We need a floor-standing, four-axis palletizing robot arm with a bag hand, for small mills, feed plants and cement packers who still stack by hand. The rating is 160 kg, hand included. Most bags weigh 25 to 50 kg, with a 100 kg one now and then that may move slower. They're about 400 x 700 mm and 100 to 150 thick, often dusty and porous. I want 400 normal bags an hour. We'd build about 200 robots a year at a middle price: not the cheapest, but an owner must be able to justify it.

Bags arrive on 50 mm rollers at 75 mm pitch, 700 mm above the floor, with the bag's centre 2 m from the robot's axis. They go onto 1200 x 1000 pallets, 150 high, standing on the same floor. The pallet's centre is 1.4 m from the axis and its 1000 side points at the robot. Stacks reach 2 m, pallet included. Customers put a pallet on each side of the conveyor, so it has to turn at least 270 degrees. The foot gets 1 m square of floor, and nothing may rise above 3.8 m. The site hoist lifts one tonne.

Supply is 400 V three-phase, 4 kW on average, and air at 6 bar. The tool flange must be ISO 9409-1-125-6-M10, so that people can fit their own hands. If power or air fails, the arm stays up and the bag stays in the hand. Drives must never be able to run an axis off its end. A plant fitter with ordinary tools should be able to change a worn drive part or grease a joint.

---

**What the pallet and the conveyor ask**

1. *Work field.* With 400 x 700 bags on that pallet, bag centres lie between 1,100 and sqrt(1,700² + 250²) = 1,718 mm from the axis. The conveyor asks 2,000. Bag undersides run from 150 to about 1,850 mm above the floor, and the hand must pass over a 2 m stack.

2. *Load cases.* These are 160 kg at full reach, a 50 kg bag at full swing speed, and a 100 kg bag at 75 % of it. At 150 deg/s and 2.318 m the bag feels 2.618² x 2.318 = 15.9 m/s², or 1.62 g.

**Moving a bag 2 m with the heavy motors off the arm**

3. *Layout.* A gantry would straddle conveyor and pallets, and needs far more floor than 1 m square. A jointed arm puts a reducer at the shoulder that holds 160 x 9.81 x 2.318 = 3.6 kN m from the load alone. I choose a pantograph driven by two straight slides in a turret. The heavy drives stay low, and each slide moves the wrist in one direction only.

4. *Ratio 6.* The short side of the linkage is 270 and the forearm 1,350. The reach slide's 250 mm becomes 1,500 at the wrist. The lift slide's 460 becomes 2,300, since the wrist moves five times as far. At ratio 4 the lift would need 2,300 / 3 = 767 mm, more than the 750 high frame. The price is force and play, multiplied alike.

5. *A level hand.* Two rods and a triangle at the elbow form parallelograms with the arms and keep the wrist upright, so no motor is needed for it.

**Four axes, need against supply**

6. *Lift.* The rated load pulls with 160 x 9.81 x 5 = 7.8 kN. I size for 160 kg on top of the hand, which with the arms' weight comes to an estimated 16.4 kN. A 15 N m motor, belt 24 to 48 and a 10 mm lead give 15 x 2 x 628 x 0.87 = 16.4 kN rated and 37 peak. The load pulls the slide up, so the thrust bearings sit in the turret floor and the screw stays in tension. A 32 N m brake sits on the screw itself; the load asks about 23, so the arm stays up even if the belt breaks.

7. *Reach.* A 50 kg bag and a hand of about 54 kg pull outward with 104 x 15.9 x 6 = 9.9 kN in a full-speed swing. The arms raise that to an estimated 21. The drive gives 12.3 kN rated and 27.7 peak. The brakes hold (20 x 1.5 + 32) x 628 = 39 kN.

8. *Swing.* A 59:1 hollow cycloidal reducer gives 1,400 N m rated and 4,000 peak; the cables pass through its bore. A crossed-roller ring takes the tilting. The rated load alone puts 2 x 3.64 / 0.297 = 24.5 kN on its track, against 281 static; with all 875 kg of the robot out there too, it would be 2 x 23.5 / 0.297 = 158. With a 50 kg bag at full reach, an estimated 910 kg m² turns, and the peak torque brings it to 150 deg/s in 910 x 2.618 / 4,000 = 0.6 s.

9. *Hand axis.* A 0.6 kW motor, a spur pair 21 to 35 and a 41:1 reducer give 100 N m, enough to bring an estimated 10 kg m² to 300 deg/s in about half a second.

**Holding a porous bag**

10. *Fingers, not suction.* Dusty, porous bags leak under suction cups. Side clamps let a soft bag sag. Two combs of ten 14 mm fingers at 75 pitch reach between the rollers. The 25 mm roller gap leaves 5.5 on each side. With 100 kg and the press on them, and all load at the tips, a finger sees (981 + 1,250) / 20 x 210 = 23 N m, or 87 MPa in S355. That is far from yield, but the fingers' welds are loaded at every bag, and their fatigue life has yet to be worked out.

11. *Locked without air.* Each comb's crank and links stand 8 degrees past straight against a stop, so the bag can't open them. Two press cylinders push a rubber pad down with 1,250 N, and a check valve keeps that pressure. With friction of 0.6 on the pad and 0.3 on the fingers, a 50 kg bag holds to 2.6 g lengthwise, against 1.8 asked.

**Ends of travel**

12. Each slide has switches, polyurethane buffers and solid stops. The swing's stop peg slips at 44 kN and absorbs 44 x 0.24 x 0.436 = 4.6 kJ over 25 degrees. The hand's stop collar slips at 400 N m. The controller cuts three corners of the field where arms, nose or mast would meet, with switches and stops behind each cut.

**Making 200 a year**

- *Turret frame:* laser-cut plates, S355 for the nose and S235 for the rest, milled on seats and edges, bolted and dowelled. Each plate is machined by itself.
- *Carriages and arms:* welded S355, with seats milled and bores finished after welding.
- *Base and wrist bracket:* sand castings in iron and A356. The volume carries patterns but not dies, and the shapes need draft.
- *Pivot pins, spacers, hubs:* turned; the pins, and the spacers that the seals run on, are ground in 42CrMo4.
- *Covers:* formed ABS with 3 degrees of draft. Guards and panels are folded 2 mm sheet.
- *Hand:* 6061 plates, to save weight that the lift carries fivefold.
- *Bought:* motors, reducers, ball screws, size 35 rails, bearings, belts, cylinders, valves, switches and connectors.

**Cables and hoses**

- They enter a closed box in the pedestal. All but the swing motor's rise through the swing reducer and are clamped below and above it, so the free length takes the twist.
- An energy chain takes the reach stroke. Beyond it the harness is held on every link that it passes, and each loop crosses one joint.

**Assembly and service**

1. Weld the pedestal. Build reducer, motor and belt under the base, lower it on, then add ring and hub.
2. Bolt on the turret floor, the lift screw, the rear wall with its slide, and the side plates.
3. Slide in the reach carriage; add bulkhead, top bracket, motors, brakes and belts.
4. Pin the lower levelling rod to the reach carriage, while the rear arm isn't yet in the way. Fill the arm hubs with bearings on the bench, then pin on rear arm, main arm and forearm.
5. Add triangle, wrist and upper rod; set the rod lengths until the tool axis is plumb.
6. Screw the adapter to the flange, and the finished hand to the adapter from above.
7. Lay the harness, then fit nose plate, panels and covers.

For a belt change, the motor slides 10 mm inward in its slots and a jack screw tightens the new belt. The swing belt runs round the hollow shaft that the cables pass through, so there the cables must first be unplugged and the motor lowered with its plate. Every arm hub has a grease nipple.

**Check against the brief**

- *160 kg, hand included:* met for the lift, with 16.4 - 54 x 9.81 x 5 / 1,000 = 13.8 kN against 16.4 rated. Not shown for reach and swing, which exceed their ratings in fast swings (21 kN against 12.3, 4,000 N m against 1,400): their motors' heat over a cycle has to be worked out. The welded arms are to be load-tested, once their fatigue is calculated. A 54 kg hand leaves 106 kg for the bag; it must be weighed, as a 100 kg bag allows it 60.
- *Conveyor at 2 m:* met for reach; at that height the tool reaches about 2,270 mm. The fingers swing between the rollers, so the conveyor's side frames must stand at least 680 mm apart, which is to be checked with each customer.
- *Pallet:* met. At 150 mm height the cut corners leave 1,018 to 1,764 mm, against 1,100 to 1,718.
- *2 m stack:* met; the fingers' underside rises to 2,236 mm even at full reach.
- *Turn:* met, 330 degrees against 270.
- *Height:* met, 3.44 m at the mast's top, and 3.52 with the lift on its solid stop, against 3.8.
- *Foot:* met, 800 mm square against 1,000.
- *One-tonne hoist:* met. The drawn pieces add up to an estimated 875 kg, which is also the specified mass; to be weighed.
- *Flange, voltage and air:* met, with six M10 on a 125 mm circle, 400 V motors, and 6 bar regulated to 5.
- *400 bags an hour:* to be tested. That allows 9 s; I estimate 7, which leaves 13 minutes in the hour for pallet changes.
- *4 kW average:* to be tested. Full-speed lifting takes 16.4 x 0.25 = 4.1 kW, for part of each cycle.
- *Power or air failure:* met by brakes (32 N m against the lift's 23, 39 kN against the reach's 21), toggles and check valve.
- *Ends of travel:* stops are provided; their energy is to be tested.
- *Dust:* to be tested. The arm's pivots are sealed, but the hand's bushes aren't, and the arm slot in the housing is open above the rails. So the guide blocks and ball nuts have scrapers, and the hand's bushes are of a plastic that runs dry in dust. The hardest pressed, at a crank's pivot, holds an estimated 3.6 kN on 12 x 12 mm, or 25 MPa, against 80 allowed at rest. The test must show whether they last in cement.
- *Service:* met for greasing the arm's joints and for the reach and lift belts. Missed for greasing the rails and ball screws: only 4 mm remain between the lift's guide blocks, and 3 between the far reach blocks and the chain's tray, too little for nipples. How grease gets from a place that the fitter can reach to all eight blocks and both nuts has to be worked out; the model has no grease points for them. The swing belt, with its motor and cables in the way, is to be tested. Changing motors, ball screws, brakes and reducers isn't shown: the way out and the tools for each are still to be settled.
- *Price:* not costed; parts, labour and fence must be, and set against an owner's savings.

Weak spots that I accept:

- The lift has no rated margin with 160 kg on top of the hand.
- The combs dip about 40 mm below the bag as they open. Beside a laid 150 mm bag, the next one drops some 190 mm. Whether full bags survive that stays open until drop tests with customers' bags.
- With the arm drawn in, the forearm's tail sweeps up to 1.02 m behind the axis, about 2.6 m up.
- An emergency stop takes an estimated 45 degrees of swing, and 80 if the mains fail. I accept that, and the tail's sweep, only inside a fence clear of arm and bag, with no way in along the conveyor and gates that stay locked, mains or not, until every axis stands still. No robot may be released without it, though it costs floor and a wait at each pallet change. This need is missed so far: the fence's line, more than 2,318 + 30 x 6 + 560 = 3,058 mm from the axis because the reach slide's solid stop stands 30 mm past its range, the bags' way through it, and the gates' locks with their standstill signal have to be worked out, and the model has none of them.

design.py (build123d, millimetres) builds the pieces and their assembly, and ends with product, the parts list, where each made piece names the folder of its shop programs. Its other words: bodies: what moves as one, the first standing still; joins: how the copies of a body hold; joints: a tree, each at 0 in the pose drawn; loops: pins that close a linkage; couples: gears, screws, belts and cables; cables: drawn only; order: each copy with the way it comes from, and how far; show: about six seconds of the product at work; stands: false if it is held, hung or bolted down; mounted: what a wall, door or bench holds; carries: the load of its use; yearly: how many are made in a year; spec: the ratings, loads, sizes and flows of such a product; drives: what moves each axis; tools: tool points with their payload; tolerances: datums, sizes and fits that matter, by piece. Part 1 of 7:

FILE: design.py
"""Four-axis pantograph palletizing robot, 160 kg, with a bag hand.

Pivots: A rear arm on the lift slide, D main arm on the reach slide, B short links on the rear arm,
C rear arm's head, E elbow, F wrist. Levelling rods run from K to J and from H to G.
"""
import contextlib
import functools
import math

from build123d import *


# ---------------------------------------------------------------- threads and fits; screws in the structure are class 12.9 or 10.9, set with thread locker
PITCH = {3: 0.5, 4: 0.7, 5: 0.8, 6: 1, 8: 1.25, 10: 1.5, 12: 1.75, 16: 2}  # ISO 261 coarse
CLEAR = {3: 3.4, 4: 4.5, 5: 5.5, 6: 6.6, 8: 9, 10: 11, 12: 13.5, 16: 17.5}  # ISO 273 medium
CAP_HEAD = {3: 5.5, 4: 7, 5: 8.5, 6: 10, 8: 13, 10: 16, 12: 18, 16: 24}  # ISO 4762
CAP_KEY = {3: 2.5, 4: 3, 5: 4, 6: 5, 8: 6, 10: 8, 12: 10, 16: 14}
SMALL_KEY = {3: 2, 4: 2.5, 5: 3, 6: 4, 8: 5, 10: 6}  # ISO 7380, ISO 10642
LEAD_IN = 0.8
SLIP = 0.04  # off a shaft or spigot that is pushed in by hand
LOOSE = 0.2  # round a large spigot that screws hold
PRESS, RACE_PRESS = 0.05, 0.04  # off the seat of a preloaded bearing's outer ring (P7), and of a deep groove bearing's (N7)
DOWEL_PRESS = 0.02  # off the reamed hole that keeps a hardened m6 pin: 0.01 to 0.04 tight
DOWEL_SLOT = 2  # a dowel that only clocks a piece stands in a slot, this much longer than wide, which points at the other dowel or the pilot
KEY_PLAY, WELD_GAP = 0.3, 0.4
EDGE_BREAK = 0.3  # cut edges that a hand meets are broken by this much: laser-cut blanks are brushed, and others chamfered or tumbled

# ---------------------------------------------------------------- linkage; heights count from the turret floor's top
DECK = 1100
RATIO, SHORT, MAIN = 6, 270, 1225  # CF / CE; CE and BD; DE and BC
FORE, REAR = SHORT * (RATIO - 1), MAIN * RATIO // (RATIO - 1)
LIFT_X, REACH_Z = -300, 365  # the lines on which A and D run
REACH_SPAN, REACH_NOW = (160, 410), 291  # D ahead of A
LIFT_SPAN, LIFT_NOW = (-300, 160), -80  # A above D
# The controller cuts three corners of this field, which the joints' ranges can't say: from (410, 30) to (310, 160), where the main arm nears the nose; from
# (365, -300) to (410, -270), where the arms near each other; from (160, 100) to (200, 160), where the mast nears the forearm. Past each cut a switch trips, and
# past that stands a stop: the nose's bumper, the main foot's bumpers, the link stops. Open combs, whose corners sweep a radius of 560, are kept to a tool radius
# of 950 or more
# Load chart: a bag to 50 kg swings at full speed everywhere, 1.62 g at full reach; a heavier one, to 120 kg, at 75 % of it, 0.91 g
LOWER_CRANK, UPPER_CRANK = (-170, 75), (140, 140)  # D to K and E to J; E to H and F to G
PEDESTAL_TURN, HAND_TURN = 22.5, 7
FLANGE_TURN = -28
SWING_RANGE = HAND_RANGE = 330


def toward(p, length, angle):
    return p[0] + length * math.cos(math.radians(angle)), p[1] + length * math.sin(math.radians(angle))


def bearing_of(p, q):
    return math.degrees(math.atan2(q[1] - p[1], q[0] - p[0]))


def plus(p, q):
    return p[0] + q[0], p[1] + q[1]


A = (LIFT_X, REACH_Z + LIFT_NOW)
D = (LIFT_X + REACH_NOW, REACH_Z)
F = (A[0] + RATIO * REACH_NOW, A[1] - RATIO * LIFT_NOW)
ARM_ANGLE = bearing_of(D, F) + math.degrees(math.acos((MAIN**2 + math.dist(D, F) ** 2 - FORE**2) / (2 * MAIN * math.dist(D, F))))
E = toward(D, MAIN, ARM_ANGLE)
FORE_ANGLE = bearing_of(E, F)
B, C = toward(D, -SHORT, FORE_ANGLE), toward(E, -SHORT, FORE_ANGLE)
K, J, H, G = plus(D, LOWER_CRANK), plus(E, LOWER_CRANK), plus(E, UPPER_CRANK), plus(F, UPPER_CRANK)


def ring_of(circle, count, start=0):
    return [toward((0, 0), circle / 2, start + 360 * k / count) for k in range(count)]


def grid_of(xs, ys):
    return [(x, y) for x in xs for y in ys]


def both(value):
    return -value, value


# ---------------------------------------------------------------- pedestal
PEDESTAL, PEDESTAL_CORNER, PEDESTAL_WALL, PEDESTAL_BEND = 550, 80, 6, 8
PEDESTAL_H, PEDESTAL_PLATE = 980, 20
WINDOW, WINDOW_SILL, WINDOW_TOP = 265, 60, 830
FLOOR_PLATE, FLOOR_HOLE, ANCHOR_PITCH, ANCHOR_HOLE = 800, 380, 345, 22  # for eight M20 anchors
BASE_BOLTS = grid_of(both(210), both(210))
INLET_Y, INLET_W, INLET_FOOT, INLET_H, INLET_T, INLET_SIDE = 250, 240, 120, 200, 4, 8  # closed terminal box; its lid is set on liquid gasket
LID_TOP_SCREWS, LID_REAR_SCREWS, EARTH_SCREWS = (20, 100), (60, 160), [(16, -40), (16, 40)]
ENTRY_W, ENTRY_H, ENTRY_PITCH = 58, 17, 21  # split cable entry frames: a plug passes the cut-out, and the frame's screws squeeze a slit insert round each cable
ENTRY, SWING_ENTRY = (147, 112, 130), (73, 46, 60)  # length, cut-out, screw pitch; the larger is size 24B
ENTRY_AT, SWING_ENTRY_AT = (50, 35), (50, -80)
SOCKET_Z, SOCKET_Y, SOCKET_CUT, SOCKET_SCREWS = (85, 150), 25, (112, 36), (130, 32)  # size 24B panel housings
AIR_INLET = (150, -85)

# ---------------------------------------------------------------- base and swing drive; heights from the pedestal's top
BASE_PAD, BASE_FLANGE, BASE_BOSS, BASE_SEAT, BASE_H = 3, 22, 25, 35, 70
BASE_RING, BASE_RIB, BASE_RIB_END, BASE_RIB_ANGLES = 412, 14, 300, both(14)
SLEW_BORE, SLEW_OD, SLEW_H, SLEW_TRACK = 210, 380, 40, 297  # crossed roller ring
SLEW_INNER, SLEW_OUTER = ring_of(240, 16, 11.25), ring_of(350, 16)
REDUCER_BODY, REDUCER_FLANGE, REDUCER_OUT, REDUCER_PILOT, REDUCER_BORE = 230, 280, 190, 100, 62
REDUCER_UP, REDUCER_DOWN, REDUCER_TOP, REDUCER_SLEEVE = 20, 80, 25, 85
REDUCER_SCREWS, OUTPUT_SCREWS = ring_of(255, 12, 15), ring_of(140, 8)
SWING_RATIO = 59
HUB_FLANGE, HUB_FLANGE_T, HUB_ROOM, HUB_WEB, HUB_BORE = 270, 25, 170, 20, 80
BUNDLE_ROWS = {-1: (("lift encoder", 7), ("lift power", 12), ("reach encoder", 7), ("reach power", 12), ("trunk", 8)),
               1: (("lift brake", 5), ("air", 8), ("hand encoder", 6), ("hand power", 8), ("earth", 6))}  # the lines through the swing axis, and their diameters
BUNDLE = {name: (((k - 2) * ENTRY_PITCH, row * ENTRY_PITCH / 2), d) for row, lines in BUNDLE_ROWS.items() for k, (name, d) in enumerate(lines)}
BUNDLE |= {axis + " brake": (plus(BUNDLE["lift brake"][0], (0, v)), 5) for axis, v in zip(("lift", "reach"), both(4))}  # these two share a twin insert
SWING_LEADS = {"swing power": ((-ENTRY_PITCH / 2, ENTRY_PITCH / 2), 12), "swing encoder": ((ENTRY_PITCH / 2, -ENTRY_PITCH / 2), 7)}
CLAMP_PLATE, CLAMP_PLATE_T, CLAMP_PLATE_SCREWS = 218, 4, ring_of(204, 4, 45)
RIM_R = (SLEW_OD + BASE_RING) / 4
SLEW_NIPPLES, SLEW_GREASE = (11.25, 191.25), 3  # to the grease holes in the outer ring
MASTER_HOLE, MASTER_D = toward((0, 0), RIM_R, 135), 8  # a pin drops through turret floor and base when the turret is square to the pedestal
POST_D, POST_L, POSTS = 22, 53, [toward((0, 0), 100, angle) for angle in (75, 150, -150, -75)]
MOTOR_PLATE_T, MOTOR_PLATE = 15, [(243, 68), (58, 112), (-58, 112), (-112, 58)]  # one side of its outline
STOP_R, STOP_ANGLE, STOP_BLOCK, STOP_SCREWS, STOP_SINK = 240, 13, (80, 30, 52), grid_of(both(19), (0,)), 13
STOP_DOWEL, STOP_FACE_H, STOP_HALF, PEG_HALF = (16, 40), 20, 8.5, 3  # block and peg meet flat on radial faces, 3.5 degrees past the range
# Four M10 at 37 kN clamp the floor between peg and strap, on bare faces, and the peg's tongue takes the strap along. The peg holds the drive's peak of 17 kN, and slips
# at 44 kN: over 25 degrees that takes 4.6 kJ and the brake 1 kJ, against the 4.4 kJ of the heaviest bag at full speed and full reach. After a crash it is pushed back to
# the middle and tightened again
PEG, PEG_TIP, PEG_TONGUE, PEG_SINK = (40, 110, 21), 17, (13, 30, 32), 13
PEG_SCREW_ANGLES, PEG_SLIP, PEG_SLOT, STRAP = (-10.5, -6, 6, 10.5), 25, 14.5, (30, 110, 12)
PEG_SCREWS = [toward((STOP_R, 0), -STOP_R, angle) for angle in PEG_SCREW_ANGLES]
SWING_SENSOR_ANGLE, SWING_SENSOR_GAP = 215, 3  # the switch meets the cam on the base's rim 1 degree past the range, and stays over it while the peg slips
SWING_SENSOR = toward((0, 0), RIM_R, SWING_SENSOR_ANGLE)
SWING_CAM_W, SWING_CAM_T, SWING_CAM_HALF, SWING_CAM_SCREWS = 14, 8, 14, [toward((0, 0), -RIM_R, angle) for angle in both(10)]

# ---------------------------------------------------------------- servo motors and belts
MOTOR, MOTOR_PILOT, MOTOR_SHAFT, MOTOR_SHAFT_L, MOTOR_SCREWS = 130, 110, 22, 58, ring_of(145, 4, 45)
BIG_MOTOR_L = 300
MOTOR_SLACK, MOTOR_TAKE_UP = 10, 3  # in slots: inward, the belt passes the motor pulley's flange, which takes 9; outward, a jack screw tightens it
JACK, JACK_SCREWS, JACK_SCREW_L = (12, 40, 14), grid_of((0,), both(14)), 25
JACK_X = MOTOR / 2 + MOTOR_SLACK + 1 + JACK[0] / 2
SMALL_MOTOR, SMALL_PILOT, SMALL_SHAFT, SMALL_SHAFT_L, SMALL_SCREWS, SMALL_MOTOR_L = 60, 50, 14, 30, ring_of(70, 4, 45), 200
BELT_PITCH, BELT_W, BELT_LAND, BELT_BACK = 8, 30, 0.686, 1.554  # HTD 8M
MOTOR_TEETH, SWING_TEETH, REACH_TEETH, LIFT_TEETH = 24, 48, 36, 48
SWING_BELT_TEETH, REACH_BELT_TEETH, LIFT_BELT_TEETH = 80, 70, 76
PULLEY_HUB, PULLEY_L, PULLEY_GAP, PULLEY_RIM = 12, 48, 2, 2.5
BELT_Z = (PULLEY_HUB + PULLEY_L) / 2
KEYS = {14: (5, 2), 22: (6, 2.5), 35: (10, 3), 85: (12, 3)}  # DIN 6885: width, height over the shaft


def pitch_radius(teeth):
    return teeth * BELT_PITCH / (2 * math.pi)


def belt_centres(wheel_teeth, belt_teeth):
    free = BELT_PITCH * (belt_teeth - (MOTOR_TEETH + wheel_teeth) / 2)
    step = pitch_radius(wheel_teeth) - pitch_radius(MOTOR_TEETH)
    return (free + math.sqrt(free**2 - 8 * step**2)) / 4


SWING_CENTRES, REACH_CENTRES, LIFT_CENTRES = belt_centres(SWING_TEETH, SWING_BELT_TEETH), belt_centres(REACH_TEETH, REACH_BELT_TEETH), belt_centres(LIFT_TEETH, LIFT_BELT_TEETH)

# ---------------------------------------------------------------- belt guards
GUARD_T, GUARD_GAP = 2, 60
SWING_GUARD, SWING_GUARD_H, SWING_GUARD_SCREWS = [(246, 1), (246, 70), (61, 114), (-60.5, 114), (-115, 59.5), (-115, 1)], 69, both(40)
REACH_GUARD_Y, REACH_GUARD_Z, REACH_GUARD_SCREWS = (-150, 200), (104, 226), [(-130, 156), (66, 156)]
LIFT_GUARD_X, LIFT_GUARD_Y, LIFT_GUARD_SCREWS = (-428, -136), (-232, -78), [(-412, -180), (-170, -96)]

# ---------------------------------------------------------------- rails and ball screws
RAIL_W, RAIL_H, RAIL_PITCH, RAIL_SEAT, GUIDE_H = 34, 29, 80, 2, 55  # size 35, ISO 12090
BLOCK_L, BLOCK_W, BLOCK_SCREWS = 112, 70, grid_of(both(25), both(25))
SCRAPER_T = 2  # a steel scraper on each end of a block keeps dust off the balls
# Rails and reach blocks lie in grooves, pushed against one shoulder while their screws are tightened. The reach rails stand on their lower shoulders, and the wings
# hang on the blocks by their upper ones, the way that the arm's weight goes. The near lift rail lies on its inner shoulder; the far one is lined up by the slide,
# whose blocks flank a land.
SEAT_ROOM = 0.3  # a groove is this much wider than its rail or block
CARRIAGE_T, BLOCK_SEAT, SHIM = 25, 7, 3  # the blocks' seats are milled after welding; the shims under the reach blocks are ground to suit the span between the rails
SCREW_D, SCREW_LEAD, JOURNAL, DRIVE_END = 40, 10, 30, 22
NUT_D, NUT_L, NUT_FLANGE, NUT_FLANGE_T, NUT_FLATS = 63, 93, 93, 14, 70  # DIN 69051
NUT_SEAT, NUT_SPOT = NUT_D + 1, (95, 1)  # the nut finds its own line on a face that is spotted after welding, and is tightened last
NUT_SCREWS = [toward((0, 0), 39, angle) for angle in (15, 45, 135, 165, 195, 225, 315, 345)]
THRUST, THRUST_SHOULDER, THRUST_GAP, THRUST_SPACER = (30, 62, 15), 54, 6, 40  # the spacer is ground to the shoulder's width, so that the nut closes the set's own preload
THRUST_BODY, THRUST_FLANGE, THRUST_FLANGE_T, THRUST_SCREWS = 74, 104, 12, ring_of(89, 4, 45)
THRUST_ROWS = {"reach": 1, "lift": 4}  # in tandem at the lock nut, against one; the lift's give 77 kN, or 30,000 h at a mean pull of 7.9 kN
THRUST_SEAT, THRUST_SPIGOT = THRUST[1] + 0.01, {"reach": 15, "lift": 6}  # H6, which leaves the set's preload as it is
SHAFT_NUT = (49, 20, 44)  # across, high, and across its face
THRUST_H = {axis: (rows + 1) * THRUST[2] + THRUST_GAP - THRUST_SPIGOT[axis] for axis, rows in THRUST_ROWS.items()}
BRAKE_D, BRAKE_H, BRAKE_SEAT, BRAKE_SCREWS = 104, 36, 35, ring_of(92, 3, 90)  # 32 N m on each screw itself. The lift's load asks 23 of it. With its motor's brake the
# reach holds 39 kN; a swing pulls it outward with 21 kN within the load chart, and with 28 kN under the heaviest bag at full speed
FLOATING = (30, 62, 16)
SHORT_BUFFER, LONG_BUFFER, RING_BUFFER = (40, 30, 8, 12), (40, 50, 8, 12), (44, NUT_D, 52)  # across, high, stud and its length; bore, across, high
# A slide's switch trips 2 past its range, and its buffer starts at 3. Solid stops follow at 30 on the reach, at 27 where the load drives the lift, and at 16 where the
# load holds it back. From full speed with the heaviest bag, the drive's peak, then both brakes, which take 50 ms, and the buffer stop them in 26, 16 and 9.
SENSOR_TRIP, BUFFER_GAP, REACH_RUN_OUT, LIFT_RUN_OUT = 2, 3, 30, (16, 27)
SENSOR, SENSOR_L, SENSOR_GAP, SENSOR_SCREWS = 18, 36, 3, grid_of((28,), both(5.5))
BUMPER, FOOT_BUMPERS = (200, 16, 12), grid_of((105,), both(50))  # polyurethane strips: one on the nose, two behind the main foot, over its side walls

# ---------------------------------------------------------------- turret frame: bolted plates, as the mill can't take a weldment this size
PLATE, SIDE_T, SIDE_Y = 20, 15, 204
FRAME_REAR, FRAME_FRONT, FLOOR_FRONT, FRAME_TOP, FRAME_NOSE = -488, 294, 185, 750, 385
FLOOR_SCREWS, FLOOR_DOWELS, SIDE_DOWEL = range(-390, 161, 110), (-440, 105), 8
WALL_FRONT, WALL_SILL, WALL_GAP = FRAME_REAR + PLATE, 280, 132
WALL_SCREWS, WALL_FOOT_SCREWS, WALL_DOWEL, WALL_FOOT_DOWELS = range(50, 691, 160), (-100, 0, 100), 610, both(50)
LIFT_RAIL_Y, LIFT_RAIL_L, LIFT_RAIL_Z, LIFT_BLOCKS = 165, 744, 376, (15, 135)
REACH_RAIL_L, REACH_RAIL_X, REACH_RAIL_DROP, REACH_BLOCKS = 560, 10, 75, (-40, 85)
REACH_RAIL_Z, RAIL_GROOVE = REACH_Z - REACH_RAIL_DROP, RAIL_W + SEAT_ROOM
REACH_GROOVE_Z, LIFT_GROOVES = REACH_RAIL_Z + SEAT_ROOM / 2, (-LIFT_RAIL_Y - SEAT_ROOM / 2, LIFT_RAIL_Y)
PIN_WINDOW, NOSE_WINDOW, NEAR_POST = 90, (76, 148), -258
HOIST_HOLES = [(-430, 715), (250, 335)]  # M16 in both side plates, for four swivel hoist rings while the covers are off
LIFT_SCREW, LIFT_BELT_ANGLE = (-335, -150), -6
LIFT_MOTOR = toward(LIFT_SCREW, LIFT_CENTRES, LIFT_BELT_ANGLE)
TOP_SCREWS, TOP_WALL_SCREWS, TOP_DOWEL, TOP_WALL_DOWEL = (-410, -375, -305, -272), (-190, -150), -340, -170
HOIST_EYE, HOIST_POST = (-256, -166), 100  # the eye lifts the top bracket with its motor, 30 kg, on and off; its post stands 35 forward, clear of the screw's pulley
REACH_SCREW, REACH_BELT_ANGLE = (148, 166), 187
REACH_MOTOR = toward(REACH_SCREW, REACH_CENTRES, REACH_BELT_ANGLE)
BULKHEAD_X, BULKHEAD_Z, BULKHEAD_SCREWS, BULKHEAD_DOWELS = 195, (65, 220), (85, 145, 205), (105, 185)
BRACKET_X, BRACKET_T, BRACKET_Y, BRACKET_Z = -279, 50, 99, (85, 254)
BRACKET_SCREWS = grid_of((BRACKET_X - BRACKET_T + 11, BRACKET_X - 11), (100, 218))
BRACKET_DOWELS, HARD_DOWEL = grid_of((BRACKET_X - BRACKET_T / 2,), (124, 196)), (12, 30)  # they take the screw's thrust
BRACKET_SEAT, BRACKET_MARGIN = 1, 8  # the foot's milled seat in the far side plate: deep, and wider all round
NOSE_FOOT, NOSE_LEG, NOSE_BEAM, NOSE_SCREWS, NOSE_SINK = 185, 92, (250, 380), range(200, 366, 55), 8.5
NOSE_SEAT, NOSE_TOP, NOSE_BEVEL = (-80, 130), 392, 30  # the bumper's seat leans as the main arm does when it gets there
NOSE_EAR, NOSE_EAR_TOP, NOSE_SENSOR_Z = (-111, -91), 421, 410  # the switch on the ear sees the main foot's side
BULKHEAD_TOP, REAR_BUFFER_Y, FRONT_BUFFER_Y = 255, 119, 80
BOARD_AT, BOARD, BOARD_T, BOARD_GAP = (-20, 115), (130, 70), 1.6, 25
HATCH, HATCH_T, HATCH_WINDOW, HATCH_SCREWS = (180, 140), 6, (150, 110), grid_of(both(82), both(62))
BOARD_SCREWS, BOARD_HOLE, SOCKET_ROW = [*grid_of(both(60), both(30)), (0, 0)], 3.2, 27
BOARD_SOCKETS = {"nose": (-45, -1), "trunk": (-17, -1), "hand": (20, -1), "link": (45, -1),
                 "reach out": (-40, 1), "reach in": (-20, 1), "lift high": (0, 1), "lift low": (20, 1), "swing": (40, 1)}  # along the board, and at which edge
HEADER_COLUMNS, HEADER_PITCH, HEADER_ROW = {"trunk": 10, "hand": 6}, 3, 26  # two-row Micro-Fit 3.0 headers
HEADER_PEG, HEADER_PEG_IN, HEADER_PEG_OUT = 3, 2.15, 4.32  # their pegs: across; from the end pins along the row, and toward the edge
CLIP_SCREW = {6: 11.5, 8: 12.5, 20: 18}  # cable clips: from the cable to the screw
HARNESS_X, HARNESS_CLIPS, BOARD_CLIP_Z, BOARD_CLIPS, TURRET_EARTH = -345, (130, 240), 25, {8: 85, 6: -115}, (120, -130)

# ---------------------------------------------------------------- carriages, about D and about A
WING_Y = SIDE_Y + RAIL_SEAT - GUIDE_H - SHIM + BLOCK_SEAT
WING_IN, WING_X, WING_FOOT, WING_SEAT = WING_Y - CARRIAGE_T, (-85, 130), -122, BLOCK_W + SEAT_ROOM
WING_SEAT_Z = -REACH_RAIL_DROP - SEAT_ROOM / 2
REACH_ENDS, LIFT_ENDS = [LIFT_X + end for end in REACH_SPAN], [REACH_Z + end for end in LIFT_SPAN]
CROSS_X, CROSS_Y = (BRACKET_X + BUFFER_GAP + LONG_BUFFER[1] - REACH_ENDS[0], BULKHEAD_X - REACH_RUN_OUT - REACH_ENDS[1]), both(SIDE_Y - 3)
CROSS_HORN, CROSS_NOTCH = BRACKET_X + REACH_RUN_OUT - REACH_ENDS[0], BULKHEAD_X - BUFFER_GAP - LONG_BUFFER[1] - REACH_ENDS[1]
CROSS_BAY = (80, 16)  # clears the rear arm at the end of the run-out
NUT_PLATE_HALF, NUT_PLATE_X, NUT_GRIP = 50, -64, CARRIAGE_T - NUT_SPOT[1]
SLIDE_X = WALL_FRONT - RAIL_SEAT + GUIDE_H - BLOCK_SEAT
SLIDE_FRONT = SLIDE_X + CARRIAGE_T
SLIDE_HALF, SLIDE_FOOT, SLIDE_TOP, LUG_TOP, SHELF_Z = 200, -45, 172, 110, 55
SLIDE_TABS, SLIDE_TAB_Y = (LIFT_RUN_OUT[0] - LIFT_ENDS[0], FRAME_TOP - LIFT_RUN_OUT[1] - LIFT_ENDS[1]), (135, 165)  # the solid stops
SLIDE_NOTCH, SLIDE_SINK = SHORT_BUFFER[1] + BUFFER_GAP - LIFT_ENDS[0], 8.5
SLIDE_FIXTURE = grid_of(both(115), (10, 140))  # holes for the milling fixture's screws

# ---------------------------------------------------------------- pivots
PIN, TAPER, TAPER_CUP, LINK_BEARING, TRIANGLE_BEARING = 40, (40, 68, 19), 14.5, (40, 80, 28), (40, 80, 30.2)  # 32008, 22208 sealed, 3208
RACE_SHOULDER, RETAINER, RETAINER_T, RETAINER_SCREWS = 72, 112, 3, ring_of(96, 4, 10)
PIVOT_HUB, PIVOT_SEAT, PIVOT_SHOULDER, FORE_HUB_HALF, FOOT_HUB_HALF = 90, 27, 60, 48, 73
SEAL, SPACER, SHORT_SPACER, LONG_SPACER = (50, 68, 7), 50, 10, 40  # spacers are ground in length, to 0.1 under their fork as measured; the end screws close that
SLEEVE, SLEEVE_END, SLEEVE_PLAY = 48, 2, 1.5  # between the cones, centred by the hub's bore; ground in length to suit its hub, for 0.02 of preload
NIPPLE_HOLE, FOOT_NIPPLE, FORE_NIPPLES = 26, 150, (180, -90, -60)  # for the grease gun, where a hub lies inside its arm; the way the nipples look
WASHER, WASHER_T, PIN_GAP = 52, 8, 0.5
ELBOW_CAP, HEAD_CAP, CAP_H = 90, 72, 14

# ---------------------------------------------------------------- arms
FOOT_DEEP, FOOT_WIDE, FOOT_WALL, TUBE_R = 120, 140, 4, 10
FOOT_NOSE, FOOT_NOSE_HALF, HUB_BEVEL = 56, 54, 3  # both side walls go right round the hub, and are welded through
MAIN_FOOT, REAR_FOOT, SHOULDER_T, SHOULDER_BEVEL = 380, 735, 25, 18
STRIKE, MAIN_STRIKE, REAR_STRIKE = (200, 116, 3), 170, 582  # a plate on each foot's front, where a bumper meets it; its middle along the arm
TUBE_WIDE, MAIN_DEEP, REAR_DEEP, TUBE_WALL = 100, 120, 100, 4
MAIN_FORK, REAR_FORK, CROTCH_POCKET, CROTCH_FLOOR = 200, 165, 70, 12
CROTCH_BEVEL = 24  # on the main arm's rear edge: the forearm's tail clears it until the foot's bumpers are half pressed
MAIN_CHEEK_R, NEAR_CHEEK_L, FAR_CHEEK_L, PACKING_T = 62, 270, 325, 30
REAR_CHEEK_R, REAR_CHEEK_L, REAR_CHEEK_HALF = 50, 220, 56
FORK_Y, LINK_Y, LINK_R, LINK_ENDS = TUBE_WIDE / 2, FOOT_HUB_HALF + 2, 45, (38, 52)
LINK_HEAD, LINK_HEAD_T, LINK_TAIL = 70, 30, (94, 20)  # the head holds a 90 kN bearing against 24 kN in a fast swing; it and its tail are cam and stop
LINK_SENSOR, LINK_SENSOR_BOSS = toward((0, 0), 69, 47), 16  # the far link covers the switch when the forearm points above 18 degrees or below -95.5
LINK_STOP_ANGLE, LINK_STOP_Y, LINK_STOP_REAR, LINK_STOP_TOP = -98.5, 80, -84, (-90, -75)  # the tails land on their stops 1 degree before the mast would meet the forearm
FORE_WIDE, FORE_T, FORE_R, FORE_KINK, FORE_BEND = 90, 5, 55, (-70, 128), 10

# ---------------------------------------------------------------- levelling parts
ROD_Y, ROD_D, ROD_WALL = 114, 30, 3
ROD_BEARING, ROD_RACE, ROD_BALL, ROD_PIN_HEAD = (25, 42, 20), 16, 35.5, 32  # ISO 12240-1 GE 25, sealed and lined: 127 kN static, against 16 kN in a brake stop
EYE_R, EYE_L, EYE_T, EYE_NECK = 35, 105, 25, 44
EYE_GROOVE, EYE_GROOVE_W = 44.5, 1.85  # DIN 472 42 x 1.75
STUD_IN, STUD_OUT, STUD_COLLAR, STUD_SPIGOT, STUD_RELIEF = 28, 17, 8, 20, 4
ROD_START = EYE_L + STUD_OUT + STUD_COLLAR
TRIANGLE_Y, TRIANGLE_T, ROD_END = WING_IN, 40, WING_IN + PLATE
ROD_WASHER_T = 6

# ---------------------------------------------------------------- wrist, about F
WRIST_R, WRIST_HALF, WRIST_WEB, WRIST_BOTTOM, WRIST_FLOOR, WRIST_NOSE = 52, 70, 161, -84, -50, 234
HAND_X, GEAR_MODULE, PINION_TEETH, WHEEL_TEETH, GEAR_W, GEAR_Z = 158, 1.5, 21, 35, 12, 4  # gears
HAND_MOTOR_X = HAND_X + GEAR_MODULE * (PINION_TEETH + WHEEL_TEETH) / 2
GEAR_POCKET, GEAR_POCKET_H, GEAR_BACKLASH, GEAR_BORE = 62, 18, 0.04, SMALL_SHAFT + 0.02  # the pocket holds grease; its two flanges are set on liquid gasket
# Both gears are pushed onto their keys by hand, so that no press force goes through the motor's or the reducer's bearings. A set screw on the key holds the pinion flush
# with the shaft's end, and an end washer clamps the wheel to its shoulder; both screws are set with thread locker
PINION_HUB, PINION_HUB_L, PINION_SCREW = 27, 10, (4, 4)
WHEEL_WASHER, WHEEL_RECESS, WHEEL_SCREW = (22, 3.5), 3, 5
WHEEL_SHAFT_END = GEAR_Z + GEAR_W - WHEEL_RECESS - PIN_GAP
UNIT_OD, UNIT_FLANGE_T, UNIT_H, UNIT_RATIO = 138, 14, 60, 41
UNIT_SCREWS, UNIT_OUT_SCREWS, UNIT_PILOT = ring_of(122, 6, 30), ring_of(56, 6), 30
UNIT_DOWEL, UNIT_DOWEL_D = (0, 28), 6
# The hand's stop is a slit collar on the reducer, clamped to slip at 400 N m: it holds the drive's peak, and takes the 145 J of a loaded hand in 21 degrees. Its hardened pin
# meets the flange's 5 degrees past the range; its lobe trips the hand's switch at 2. The axis is zeroed with the hand's plate square to the wrist's cheeks
COLLAR, COLLAR_Z, COLLAR_LOBE, COLLAR_EAR, COLLAR_SLIT, COLLAR_SCREW = 128, -43, (98, 13), (85, 28), 5, 75
HAND_STOP_PIN, HAND_SENSOR_ANGLE = (-68, 0), 180 + FLANGE_TURN - HAND_TURN
SWITCH_POST, SWITCH_POST_SCREWS, SWITCH_POST_SINK = (SENSOR_L, 20, 46), grid_of((6, 17), (0,)), 19
TOOL_FLANGE, TOOL_FLANGE_T, TOOL_RECESS, TOOL_RECESS_H = 160, 16, 80, 6  # ISO 9409-1-125-6-M10
TOOL_SCREWS, TOOL_DOWEL, TOOL_DOWEL_D = ring_of(125, 6, 30), (62.5, 0), 10
# A diamond pin clocks the flange on the reducer. It is pressed into the flange on the bench, down to an anvil in the recess, with its lands across the radius.
# Its head slides into the reducer's H7 hole by hand, so that no press force goes through the output bearing
DIAMOND_SHANK_L, DIAMOND_HEAD_D, DIAMOND_HEAD_L, DIAMOND_LAND, DIAMOND_FLANK = TOOL_FLANGE_T - TOOL_RECESS_H, UNIT_DOWEL_D - SLIP, 8, 1, 30
MAST, MAST_WALL, MAST_R, MAST_FROM, MAST_TO, MAST_EXIT, MAST_FOOT_T = 70, 1.5, 4, 38, 470, 440, 4
MAST_SCREWS, REGULATOR_SCREWS = grid_of(both(54), (52, 100)), grid_of(both(12), (0,))
REGULATOR_Z, REGULATOR_PAD = 52, (40, 20, 6)

# ---------------------------------------------------------------- hand, about the middle of its plate's top
ADAPTER, ADAPTER_T, ADAPTER_DOWELS = 200, 12, grid_of(both(88), (0,))  # stays on the flange; the finished hand is screwed to it from above
ADAPTER_BORE = 50  # saves weight at the wrist, which the lift carries fivefold
ADAPTER_SCREWS = [toward((0, 0), 91, angle) for angle in (65, 115, 245, 295)]
HAND_HALF_L, HAND_HALF_W, HAND_T = 147, 130, 15
HAND_WINDOW, HAND_WINDOWS = (48, 82, 10), [(-79, -74), (79, 74)]
END_HALF, END_POST, END_FOOT, END_SCREWS = 205, 45, -150, (-105, -35, 35, 105)
END_DOWELS, END_DOWEL, SHIM_RING = both(70), (6, 16), (30, 42, 1)  # the end plates stand on milled edges; the shim rings are picked to give the end float
SHAFT_D, SHAFT_Y, SHAFT_Z, BUSH, END_FLOAT = 30, 175, -118, (30, 34, 16, 42, 2), 0.4
COMB_ARM_T, COMB_ARM_W, COMB_HUB_R, CROSS_PIN, CROSS_PIN_L = 20, 25, 28, 10, 55
COMB_ARM_X = HAND_HALF_L + HAND_T + BUSH[4] + END_FLOAT / 2 + SHIM_RING[2]
COMB_Y, COMB_BAR, COMB_BAR_Z = 255, 20, (-228, -325)
FINGERS, FINGER_PITCH, FINGER_D, FINGER_Z, FINGER_L, FINGER_BEND, FINGER_CHAMFER = 10, 75, 14, -400, 210, 28, 1.5  # for rollers at 75 or 3 inch pitch
LEVER_X, LEVER_L, LEVER_LEAN, LEVER_T, LEVER_HUB = 62, 60, 25, 12, 55
# A toggle locks each comb. Shut, crank and links stand 8 degrees past straight with the crank's horn on its block: the bag can't open it, with or without air
TOGGLE_L, TOGGLE_LEAN, TOGGLE_T, TOGGLE_R, TOGGLE_SCREW = 55, -17, 6, 11, 25
CRANK_L, CRANK_LEAN, CRANK_ARM, CRANK_ARM_LEAN, CRANK_R, CRANK_HORN = 40, -9, 34, -52, 14, (13, 10, 5)
CRANK_BLOCK, CRANK_FOOT, CRANK_SLOT, CRANK_SCREWS = (34, 40), 12, LEVER_T + 1, grid_of(both(10), both(13))
LEVER_TIP = toward((SHAFT_Y, SHAFT_Z), LEVER_L, 90 - LEVER_LEAN)
KNEE = toward(LEVER_TIP, -TOGGLE_L, TOGGLE_LEAN)
CRANK_PIVOT = toward(KNEE, -CRANK_L, CRANK_LEAN)
CLEVIS_AT, CYLINDER_Z = toward(CRANK_PIVOT, CRANK_ARM, CRANK_ARM_LEAN)
CYLINDER_D, CYLINDER_L, CYLINDER_STROKE, TRUNNION, TRUNNION_HALF = 70, 145, 50, 16, 38
CLEVIS_L, CLEVIS_PIN, TRUNNION_SCREWS, TRUNNION_BUSH = 55, 12, both(17), (TRUNNION, 18, 12, 24, 1)
CLEVIS_W, LEVER_BUSH = 24, 14
PORT_THREAD, FLOW_CONTROL_L = (13.16, 1.337), 28  # G1/4. Flow controls on the exhaust set 200 mm/s; a comb then enters its cylinder's cushion with 4 J, of the 15 that it takes
# Two guided cylinders press the bag guide's rubber pad onto the bag with 1250 N, which a check valve keeps if the air fails. At a friction of 0.6 on the pad and 0.3 on the
# fingers that holds 50 kg lengthwise against 2.6 g and 120 kg against 1.25 g; the load chart asks 1.8 and 1.1, with the swing's acceleration
GUIDE_HALF_L, GUIDE_HALF_W, GUIDE_Z, GUIDE_LIP, GUIDE_T = 162, 225, -215, 20, 3
GUIDE_PAD = (330, 316, 4)
PRESS_BORE, PRESS_STROKE, PRESS_BODY, PRESS_Y, PRESS_RODS, PRESS_ROD = 40, 100, (54, 120, 144), -90, grid_of((0,), both(43)), 16
PRESS_GAP, PRESS_FOOT, PRESS_SCREWS, PRESS_FOOT_SCREWS = 10, 12, grid_of(both(27), (60, 133)), grid_of(both(16), both(52))
PRESS_X, PRESS_Z = HAND_HALF_L - PRESS_BODY[0] / 2, GUIDE_Z + PRESS_FOOT + PRESS_GAP
VALVE_Y, VALVE_Z, VALVE_SCREWS, VALVE, VALVE_COIL = 110, -40, both(18), (67, 35, 22), 64
EYE_ARM_L, EYE_ARM_T, EYE_ARM_SCREWS = 115, 6, (185, 198)
MANIFOLD_AT, DISTRIBUTOR_AT, MANIFOLD_L, MANIFOLD_H, MANIFOLD_SCREWS = (122, -70), (-122, -70), 96, 22, grid_of((0,), both(42))

# ---------------------------------------------------------------- arm harness: held on every link that it passes, so that each free length crosses one joint
# An energy chain takes the reach stroke. It lies on a tray on the far side plate, and an angle on the far wing tows it
CHAIN, CHAIN_ROOM, CHAIN_SHELF, CHAIN_R, CHAIN_PITCH, CHAIN_LINKS = (35, 23), (25, 18), 1.5, 48, 30, 13  # wide and high, outside and inside
CHAIN_X, CHAIN_Y = -45, (WING_Y + SIDE_Y) / 2  # its fixed end; the moving end stands over D
CHAIN_END, CHAIN_END_LAP, CHAIN_END_FLOOR, CHAIN_PLAY, CHAIN_SCREWS = (40, 40), 12, 3, 0.5, grid_of((-18,), both(6.5))
TRAY_X, TRAY_Z, TRAY_W, TRAY_T, TRAY_SCREWS, TRAY_CLIP_X = (-245, 185), 338, 45, 10, (-230, 170), -190  # its top lies just under pin D's end washer
TOW, TOW_T, TOW_GROOVE_R, TOW_SCREWS = (30, 45), 4, 7, grid_of((-18, 2), (-20,))  # angle to EN 10056
CHAIN_SEAT, END_GROOVE, END_GROOVE_X = 1, CHAIN_END[0] + CHAIN_PLAY, CHAIN_END_LAP - CHAIN_END[0] / 2  # tray, angle and fixed end lie in grooves
CHAIN_BEND = ((CHAIN_LINKS * CHAIN_PITCH - math.pi * CHAIN_R + CHAIN_X + D[0]) / 2, TRAY_Z + CHAIN[1] / 2 + CHAIN_R)
TOW_Z = CHAIN_BEND[1] + CHAIN_R - CHAIN[1] / 2 - CHAIN_END_FLOOR
HARNESS, HARNESS_BEND, TIE_PAIR = 20, 48, 40  # the leads are taped up to this size under each clip; a pair of ties keeps a loop's end in line with its rod
# Clips on the far faces, each close to its rod's pin: where it stands, and the way that the harness runs there
WING_CLIP, WRIST_CLIP = (plus(LOWER_CRANK, (55, 15)), 130), (plus(UPPER_CRANK, (-20, -90)), 20)
TRIANGLE_CLIPS = (plus(LOWER_CRANK, (60, 38)), -25), (plus(UPPER_CRANK, (-10, -25)), -35)

# ---------------------------------------------------------------- covers
COVER_RIM, COVER_DEEP, COVER_T, COVER_DRAFT, COVER_EDGE = 137, 105, 3, 3, 18
COVER = [(-505, -30, 30), (210, -30, 30), (315, 160, 60), (315, 438, 60), (-152, 866, 200), (-525, 866, 80), (-566, 360, 200), (-566, 160, 60)]
COVER_CUT, COVER_CUT_FROM, COVER_CUT_TO = 45, 110, -280  # the slot widens: by how much a side, from how far up the slope, to where on the top
TRIM_WALL, TRIM_LEG, TRIM_SPANS = 2.5, 9, {"Short trim": (28, COVER_CUT_FROM), "Long trim": (COVER_CUT_FROM, 555)}
GROOVES, GROOVE_DEEP, GROOVE_R, GROOVE_BLEND = range(184, 329, 36), 2, 12, 14
VENT_X, VENTS, VENT = -92, (22, 62, 102), (235, 18)
COVER_HOLE, COVER_COLLAR, COVER_SCREWS = 8, (6.4, 7.6, COVER_T + 1, 16, 1), [(-420, 130), (-420, 660), (-280, 660), (130, 130), (265, 360)]
PANEL_T, PANEL_HALF, PANEL_X, PANEL_TOP, PANEL_SCREWS = 2, 150, 311, 385, grid_of(both(105), NOSE_SCREWS)
REAR_PANEL_X, REAR_PANEL_TOP, REAR_PANEL_SCREWS = FRAME_REAR - GUARD_GAP - PANEL_T, 445, grid_of(both(115), (195, 255))
COVER_GAP = COVER_RIM + COVER_DEEP - COVER_T - SIDE_Y - SIDE_T


# ================================================================ features
UP, DOWN = (Align.CENTER, Align.CENTER, Align.MIN), (Align.CENTER, Align.CENTER, Align.MAX)
X, Y, Z = Vector(1, 0, 0), Vector(0, 1, 0), Vector(0, 0, 1)
FLIP = Rot(180, 0, 0)


def frame(origin, z, x=None):
    return Location(Plane(origin=origin, z_dir=z, x_dir=x))


def on(points, z, under=False):
    """Places at the points on a face at height z that looks up, or down."""
    return [Pos(x, y, z) * FLIP if under else Pos(x, y, z) for x, y in points]


def about(centre, points):
    return [plus(centre, p) for p in points]


def outline(*corners):
    """A polygon of corners (x, y) or (x, y, radius)."""
    with BuildSketch() as shape:
        Polygon(*[c[:2] for c in corners], align=None)
        for c in corners:
            if len(c) > 2:
                fillet(shape.vertices().sort_by_distance((c[0], c[1], 0))[0], c[2])
    face = shape.face()
    return face if face.normal_at().Z > 0 else -face


def tangent(first, second):
    """The line from one circle (x, y, r) to the next that has both on its left."""
    normal = bearing_of(first, second) - math.degrees(math.acos((first[2] - second[2]) / math.dist(first[:2], second[:2])))
    return toward(first, first[2], normal), toward(second, second[2], normal)


def wrap(*circles):
    """The outline that runs anticlockwise round circles (x, y, r); r = 0 is a corner."""
    lines = [tangent(a, b) for a, b in zip(circles, circles[1:] + circles[:1])]
    with BuildSketch() as shape:
        with BuildLine():
            for (p, q), (r, _) in zip(lines, lines[1:] + lines[:1]):
                straight = Line(p, q)
                if math.dist(q, r) > 1e-6:
                    TangentArc(q, r, tangent=straight % 1)
        make_face()
    return shape.face()


def profile(*corners):
    """A half section (radius, height) to revolve about Z; a third number chamfers that corner."""
    points = []
    for before, c, after in zip(corners[-1:] + corners[:-1], corners, corners[1:] + corners[:1]):
        points += [toward(c, c[2], bearing_of(c, before)), toward(c, c[2], bearing_of(c, after))] if len(c) > 2 else [c]
    return Plane.XZ * outline(*points)


def sleeve(bore, outside, length, edge=0.5):
    return profile((bore / 2, 0, edge), (outside / 2, 0, edge), (outside / 2, length, edge), (bore / 2, length, edge))


def folded(points, thickness, radius):
    """The section, in XZ, of a sheet whose outer face follows the points and bends to the left."""
    ways = [bearing_of(p, q) for p, q in zip(points, points[1:])]
    turns = [(a, (b - a) % 360) for a, b in zip(ways, ways[1:])]
    outer = [(*p, radius + thickness) for p in points[1:-1]]
    inner = [(*toward(p, thickness / math.cos(math.radians(turn / 2)), a + turn / 2 + 90), radius) for p, (a, turn) in zip(points[1:-1], turns)]
    return Plane.XZ * outline(points[0], *outer, points[-1], toward(points[-1], thickness, ways[-1] + 90), *inner[::-1], toward(points[0], thickness, ways[0] + 90))

def sector(inner, outer, half):
    """Part of a ring, that many degrees to each side of -x."""
    with BuildSketch() as shape:
        with BuildLine():
            near, far = (CenterArc((0, 0), r, 180 - half, 2 * half) for r in (inner, outer))
            Line(near @ 0, far @ 0)
            Line(near @ 1, far @ 1)
        make_face()
        fillet(shape.vertices(), 2)
    face = shape.face()
    return face if face.normal_at().Z > 0 else -face


def mirrored(half):
    """The corners of one side of an outline, and their images across x = 0."""
    return [*half, *[(-c[0], *c[1:]) for c in half[::-1]]]


def hollow_section(wide, high, wall, radius):
    with BuildSketch(Plane.YZ) as section:
        RectangleRounded(wide, high, radius)
        RectangleRounded(wide - 2 * wall, high - 2 * wall, radius - wall, mode=Mode.SUBTRACT)
    return section.sketch


def drilled(places, d, depth):
    with Locations(*places):
        Cylinder(d / 2, depth, align=DOWN, mode=Mode.SUBTRACT)


def bored(places, d, depth):
    """A seat with a lead-in chamfer."""
    drilled(places, d, depth)
    with Locations(*places):
        Cone(d / 2, d / 2 + LEAD_IN, LEAD_IN, align=DOWN, mode=Mode.SUBTRACT)


def tapped(places, size, depth, through=False):
    drilled(places, size, depth)
    if not through:
        drilled(places, size - PITCH[size], depth + 3 * PITCH[size])


def countersunk(places, size, depth):
    drilled(places, CLEAR[size], depth)
    with Locations(*places):
        Cone(0, 1.12 * size, 1.12 * size, align=DOWN, mode=Mode.SUBTRACT)


def doweled(places, d, depth):
    """A blind reamed hole that ends in the drill's point."""
    drilled(places, d, depth)
    with Locations(*[at * Pos(0, 0, -depth) for at in places]):
        Cone(0, d / 2, 0.3 * d, align=DOWN, mode=Mode.SUBTRACT)


def slotted(at, d, depth):
    """A dowel's slot along x, down from that place."""
    extrude(at * wrap((-DOWEL_SLOT / 2, 0, d / 2), (DOWEL_SLOT / 2, 0, d / 2)), amount=-depth, mode=Mode.SUBTRACT)


def dowel_pair(pilot, slot, d, depth):
    """A round hole at the first place, and at the second a slot that points at it."""
    drilled([pilot], d, depth)
    slotted(frame(slot.position, slot.z_axis.direction, pilot.position - slot.position), d + SLIP, depth)


def keyed(d, start, length, mode=Mode.ADD):
    """The key on a shaft along Z, or with Mode.SUBTRACT its keyway in a hub."""
    wide, high = KEYS[d]
    with Locations((0, 0, start)):
        Box(d / 2 + high + (KEY_PLAY if mode == Mode.SUBTRACT else 0), wide, length, align=(Align.MIN, Align.CENTER, Align.MIN), mode=mode)


def far_clip(p, heading, z=0):
    """A harness clip's place on a face that looks to -z; its screw lies below the harness."""
    return frame((*p, z), -Z, (*toward((0, 0), 1, (heading + 90) % 180 - 180), 0))


def clip_holes(*places):
    tapped([at * Pos(CLIP_SCREW[HARNESS], 0, 0) for at in places], 5, 10)


def rail_holes(length):
    count = (length - 18) // RAIL_PITCH + 1
    return [(k - (count - 1) / 2) * RAIL_PITCH for k in range(count)]


def octagon():
    half, flat = PEDESTAL / 2, PEDESTAL / 2 - PEDESTAL_CORNER
    return outline((flat, -half), (half, -flat), (half, flat), (flat, half), (-flat, half), (-half, flat), (-half, -flat), (-flat, -half))


# ================================================================ pedestal
WALL_FACE = PEDESTAL - 2 * PEDESTAL_CORNER
WALL_SEAM = PEDESTAL_WALL * math.tan(math.radians(22.5))  # the walls meet at their inner edges, and the weld fills the corner
WALL_SECTION = [(WALL_SEAM - WALL_FACE / 2, 0), (WALL_FACE / 2, 0), toward((WALL_FACE / 2, 0), PEDESTAL_CORNER * math.sqrt(2) - WALL_SEAM, 45)]
INLET_SECTION = [(0, 0), (INLET_FOOT, 0), (INLET_FOOT, INLET_H)]
LID_SECTION = [(INLET_FOOT, INLET_H + INLET_T), (-INLET_T, INLET_H + INLET_T), (-INLET_T, 1)]
LID_HALF = INLET_W / 2 + INLET_SIDE
SOCKET_HOLES = grid_of(both(SOCKET_SCREWS[0] / 2), both(SOCKET_SCREWS[1] / 2))


def make_floor_plate():
    with BuildPart() as plate:
        with BuildSketch():
            RectangleRounded(FLOOR_PLATE, FLOOR_PLATE, 40)
            Circle(FLOOR_HOLE / 2, mode=Mode.SUBTRACT)
        extrude(amount=PEDESTAL_PLATE)
        anchors = [p for p in grid_of((-ANCHOR_PITCH, 0, ANCHOR_PITCH), (-ANCHOR_PITCH, 0, ANCHOR_PITCH)) if any(p)]
        drilled(on(anchors, PEDESTAL_PLATE), ANCHOR_HOLE, PEDESTAL_PLATE)
    return plate.part


def make_pedestal_wall():
    with BuildPart() as wall:
        extrude(folded(WALL_SECTION, PEDESTAL_WALL, PEDESTAL_BEND), amount=PEDESTAL_H - 2 * PEDESTAL_PLATE, dir=-Y)
        with BuildSketch():
            with Locations((0, PEDESTAL_PLATE - (WINDOW_SILL + WINDOW_TOP) / 2)):
                RectangleRounded(WINDOW, WINDOW_TOP - WINDOW_SILL, 8)
        extrude(amount=PEDESTAL_WALL, mode=Mode.SUBTRACT)
    return wall.part


def make_pedestal_top():
    with BuildPart() as plate:
        extrude(octagon(), amount=PEDESTAL_PLATE)
        extrude(wrap((0, 0, 150), (230, -60, 20), (230, 60, 20)), amount=PEDESTAL_PLATE, mode=Mode.SUBTRACT)  # lets the swing drive down
        tapped(on(BASE_BOLTS, PEDESTAL_PLATE), 16, PEDESTAL_PLATE, through=True)
    return plate.part


def socket_frame(z):
    return frame((INLET_FOOT, SOCKET_Y, z), X, Y)


def make_connector_bracket():
    with BuildPart() as bracket:
        extrude(folded(INLET_SECTION, INLET_T, INLET_T), amount=INLET_W / 2, both=True)
        tapped(on(EARTH_SCREWS, INLET_T), 6, INLET_T, through=True)
        for z in SOCKET_Z:
            with Locations(socket_frame(z)):
                Box(*SOCKET_CUT, INLET_T, align=DOWN, mode=Mode.SUBTRACT)
            tapped([socket_frame(z) * at for at in on(SOCKET_HOLES, 0)], 4, INLET_T, through=True)
        drilled([frame((INLET_FOOT, AIR_INLET[1], AIR_INLET[0]), X)], 16.5, INLET_T)
    return bracket.part


def make_box_side():
    with BuildPart() as plate:
        extrude(outline((0, 0), (INLET_FOOT, 0), (INLET_FOOT, INLET_H), (0, INLET_H, INLET_T + 1)), amount=INLET_SIDE)
        tapped([frame((x, INLET_H, INLET_SIDE / 2), Y) for x in LID_TOP_SCREWS] + [frame((0, z, INLET_SIDE / 2), -X) for z in LID_REAR_SCREWS], 4, 11)
    return plate.part


def entry_screws(size):
    return grid_of(both(size[2] / 2), both(SOCKET_SCREWS[1] / 2))


def entry_seat(at, size, thickness):
    with Locations(at):
        Box(size[1], SOCKET_CUT[1], thickness, align=DOWN, mode=Mode.SUBTRACT)
    tapped([at * spot for spot in on(entry_screws(size), 0)], 5, thickness, through=True)


LID_ENTRY, LID_SWING_ENTRY = (frame((*centre, INLET_H + INLET_T), Z, Y) for centre in (ENTRY_AT, SWING_ENTRY_AT))
LID_Y = both(LID_HALF - INLET_SIDE / 2)
LID_SCREWS = on(grid_of(LID_TOP_SCREWS, LID_Y), INLET_H + INLET_T) + [frame((-INLET_T, y, z), -X) for y in LID_Y for z in LID_REAR_SCREWS]


def make_box_lid():
    with BuildPart() as lid:
        extrude(folded(LID_SECTION, INLET_T, INLET_T), amount=LID_HALF + 2, both=True)
        drilled(LID_SCREWS, CLEAR[4], INLET_T)
        entry_seat(LID_ENTRY, ENTRY, INLET_T)
        entry_seat(LID_SWING_ENTRY, SWING_ENTRY, INLET_T)
    return lid.part


# ================================================================ base and swing drive
STOP_SEAT = Rot(0, 0, STOP_ANGLE) * Pos(0, -STOP_R, BASE_BOSS)
SWING_CAM_SEAT = Rot(0, 0, STOP_ANGLE - 90 + SWING_SENSOR_ANGLE) * Pos(0, 0, BASE_H)
BASE_NIPPLES = [Rot(0, 0, angle) * frame((BASE_RING / 2 + 1, 0, BASE_SEAT + SLEW_H / 2), X) for angle in SLEW_NIPPLES]


def base_casting(stock=0):
    """The base as cast, with that much stock on its machined faces."""
    bore, seat, ring = REDUCER_BODY / 2 - stock, SLEW_OD / 2 - stock, BASE_RING / 2
    lean = stock / 3
    with BuildPart() as ribs:
        with BuildSketch(Plane.XY.offset(BASE_FLANGE)):
            with Locations(*[Rot(0, 0, 45 + 90 * k + angle) * Pos((ring - 8 + BASE_RIB_END) / 2, 0) for k in range(4) for angle in BASE_RIB_ANGLES]):
                RectangleRounded(BASE_RIB_END - ring + 8, BASE_RIB, 4)
        extrude(amount=BASE_H - BASE_FLANGE, taper=2)
        revolve(profile((0, BASE_FLANGE), (BASE_RIB_END + 10, BASE_FLANGE), (BASE_RIB_END + 10, BASE_FLANGE + 2), (ring, BASE_H - 6), (0, BASE_H - 6)), mode=Mode.INTERSECT)
    with BuildPart() as base:
        extrude(Pos(0, 0, BASE_PAD) * octagon(), amount=BASE_FLANGE - BASE_PAD, taper=2)
        with Locations(*on(BASE_BOLTS, BASE_FLANGE)):
            Cone(26, 23 - stock, BASE_BOSS - BASE_FLANGE + stock, align=UP)
        with Locations(*on(BASE_BOLTS, BASE_PAD, under=True)):
            Cone(33, 30 - stock, BASE_PAD + stock, align=UP)
        with BuildSketch(Plane(STOP_SEAT).offset(BASE_FLANGE - BASE_BOSS)):
            RectangleRounded(STOP_BLOCK[0] + 8, STOP_BLOCK[1] + 8, 8)
        extrude(amount=BASE_BOSS - BASE_FLANGE + stock, taper=30)
        revolve(Plane.XZ * outline((0, -stock), (144 - stock, -stock), (144 + BASE_PAD, BASE_PAD), (ring + 10, BASE_PAD), (ring + 10, BASE_FLANGE), (ring + 2, BASE_FLANGE, 6),
                                   (ring + 2 - (BASE_H - BASE_FLANGE + stock) / 24, BASE_H + stock), (0, BASE_H + stock)))
        add(ribs.part)
        revolve(Plane.XZ * outline((0, -stock), (bore + lean / 3, -stock), (bore, BASE_PAD), (bore + lean, BASE_FLANGE), (152, BASE_FLANGE, 4), (152 + (BASE_SEAT - BASE_FLANGE + stock) / 6, BASE_SEAT + stock),
                                   (seat - lean, BASE_SEAT + stock, 2.4), (seat + lean / 2, BASE_H + stock), (0, BASE_H + stock)), mode=Mode.SUBTRACT)
    return base.part


def make_base():
    with BuildPart() as base:
        add(base_casting())
        bored([Pos(0, 0, BASE_H)], SLEW_OD + LOOSE, BASE_H - BASE_SEAT)
        bored([FLIP], REDUCER_BODY, BASE_FLANGE)
        drilled(on(BASE_BOLTS, BASE_BOSS), CLEAR[16], BASE_BOSS)
        tapped(on(SLEW_OUTER, BASE_SEAT), 12, 21)
        tapped(on(REDUCER_SCREWS, 0, under=True), 10, BASE_FLANGE, through=True)
        tapped([STOP_SEAT * at for at in on(STOP_SCREWS, 0)], 12, BASE_BOSS - BASE_PAD, through=True)
        drilled([STOP_SEAT], STOP_DOWEL[0] - DOWEL_PRESS, BASE_BOSS - BASE_PAD)
        tapped([SWING_CAM_SEAT * at for at in on(SWING_CAM_SCREWS, 0)], 5, 14)
        doweled(on([MASTER_HOLE], BASE_H), MASTER_D, 14)
        tapped(BASE_NIPPLES, 6, (BASE_RING - SLEW_OD) / 2 + 2, through=True)
    return base.part


HUB_SEAT = BASE_SEAT + SLEW_H - REDUCER_TOP  # faced to suit the step between ring and reducer
HUB_TOP = HUB_SEAT + HUB_FLANGE_T


def make_swing_hub():
    pilot, spigot, neck = (REDUCER_PILOT - SLIP) / 2, (SLEW_BORE - SLIP) / 2, (REDUCER_OUT - LOOSE) / 2
    with BuildPart() as hub:
        revolve(profile((HUB_BORE / 2, -4, 1), (pilot, -4, LEAD_IN), (pilot, 0), (neck, 0, 1), (neck, HUB_SEAT - 20), (spigot, HUB_SEAT - 20, 1), (spigot, HUB_SEAT), (HUB_FLANGE / 2, HUB_SEAT, 1),
                        (HUB_FLANGE / 2, HUB_TOP, 1), (neck, HUB_TOP), (neck, HUB_TOP + 6, 1), (HUB_ROOM / 2, HUB_TOP + 6, 1), (HUB_ROOM / 2, HUB_WEB), (HUB_BORE / 2, HUB_WEB, 1)))
        drilled(on(SLEW_INNER, HUB_TOP), CLEAR[12], HUB_FLANGE_T)
        drilled(on(OUTPUT_SCREWS, HUB_WEB), CLEAR[12], HUB_WEB)
    return hub.part


def make_clamp_plate():
    """Closes the hub, and carries the clamp that turns the cables with the turret."""
    with BuildPart() as plate:
        Cylinder(CLAMP_PLATE / 2, CLAMP_PLATE_T, align=UP)
        entry_seat(Pos(0, 0, CLAMP_PLATE_T), ENTRY, CLAMP_PLATE_T)
        drilled(on(CLAMP_PLATE_SCREWS, CLAMP_PLATE_T), CLEAR[6], CLAMP_PLATE_T)
    return plate.part


def motor_seat(centre, thickness, inward):
    """Slots for pilot and screws, and the jack's threads; inward: the way along x to the driven pulley."""
    middle, travel = plus(centre, (inward * (MOTOR_SLACK - MOTOR_TAKE_UP) / 2, 0)), MOTOR_SLACK + MOTOR_TAKE_UP
    slots = [Pos(*p) * wrap((-travel / 2, 0, d / 2), (travel / 2, 0, d / 2)) for d, points in ((MOTOR_PILOT + 1, [middle]), (CLEAR[8], about(middle, MOTOR_SCREWS))) for p in points]
    extrude(slots, amount=thickness, mode=Mode.SUBTRACT)
    tapped(on(about(plus(centre, (inward * JACK_X, 0)), JACK_SCREWS), thickness), 6, thickness, through=True)


def make_belt_jack():
    with BuildPart() as block:
        Box(*JACK, align=UP)
        drilled(on(JACK_SCREWS, JACK[2]), CLEAR[6], JACK[2])
        tapped([frame((JACK[0] / 2, 0, JACK[2] / 2), X)], 6, JACK[0], through=True)
    return block.part
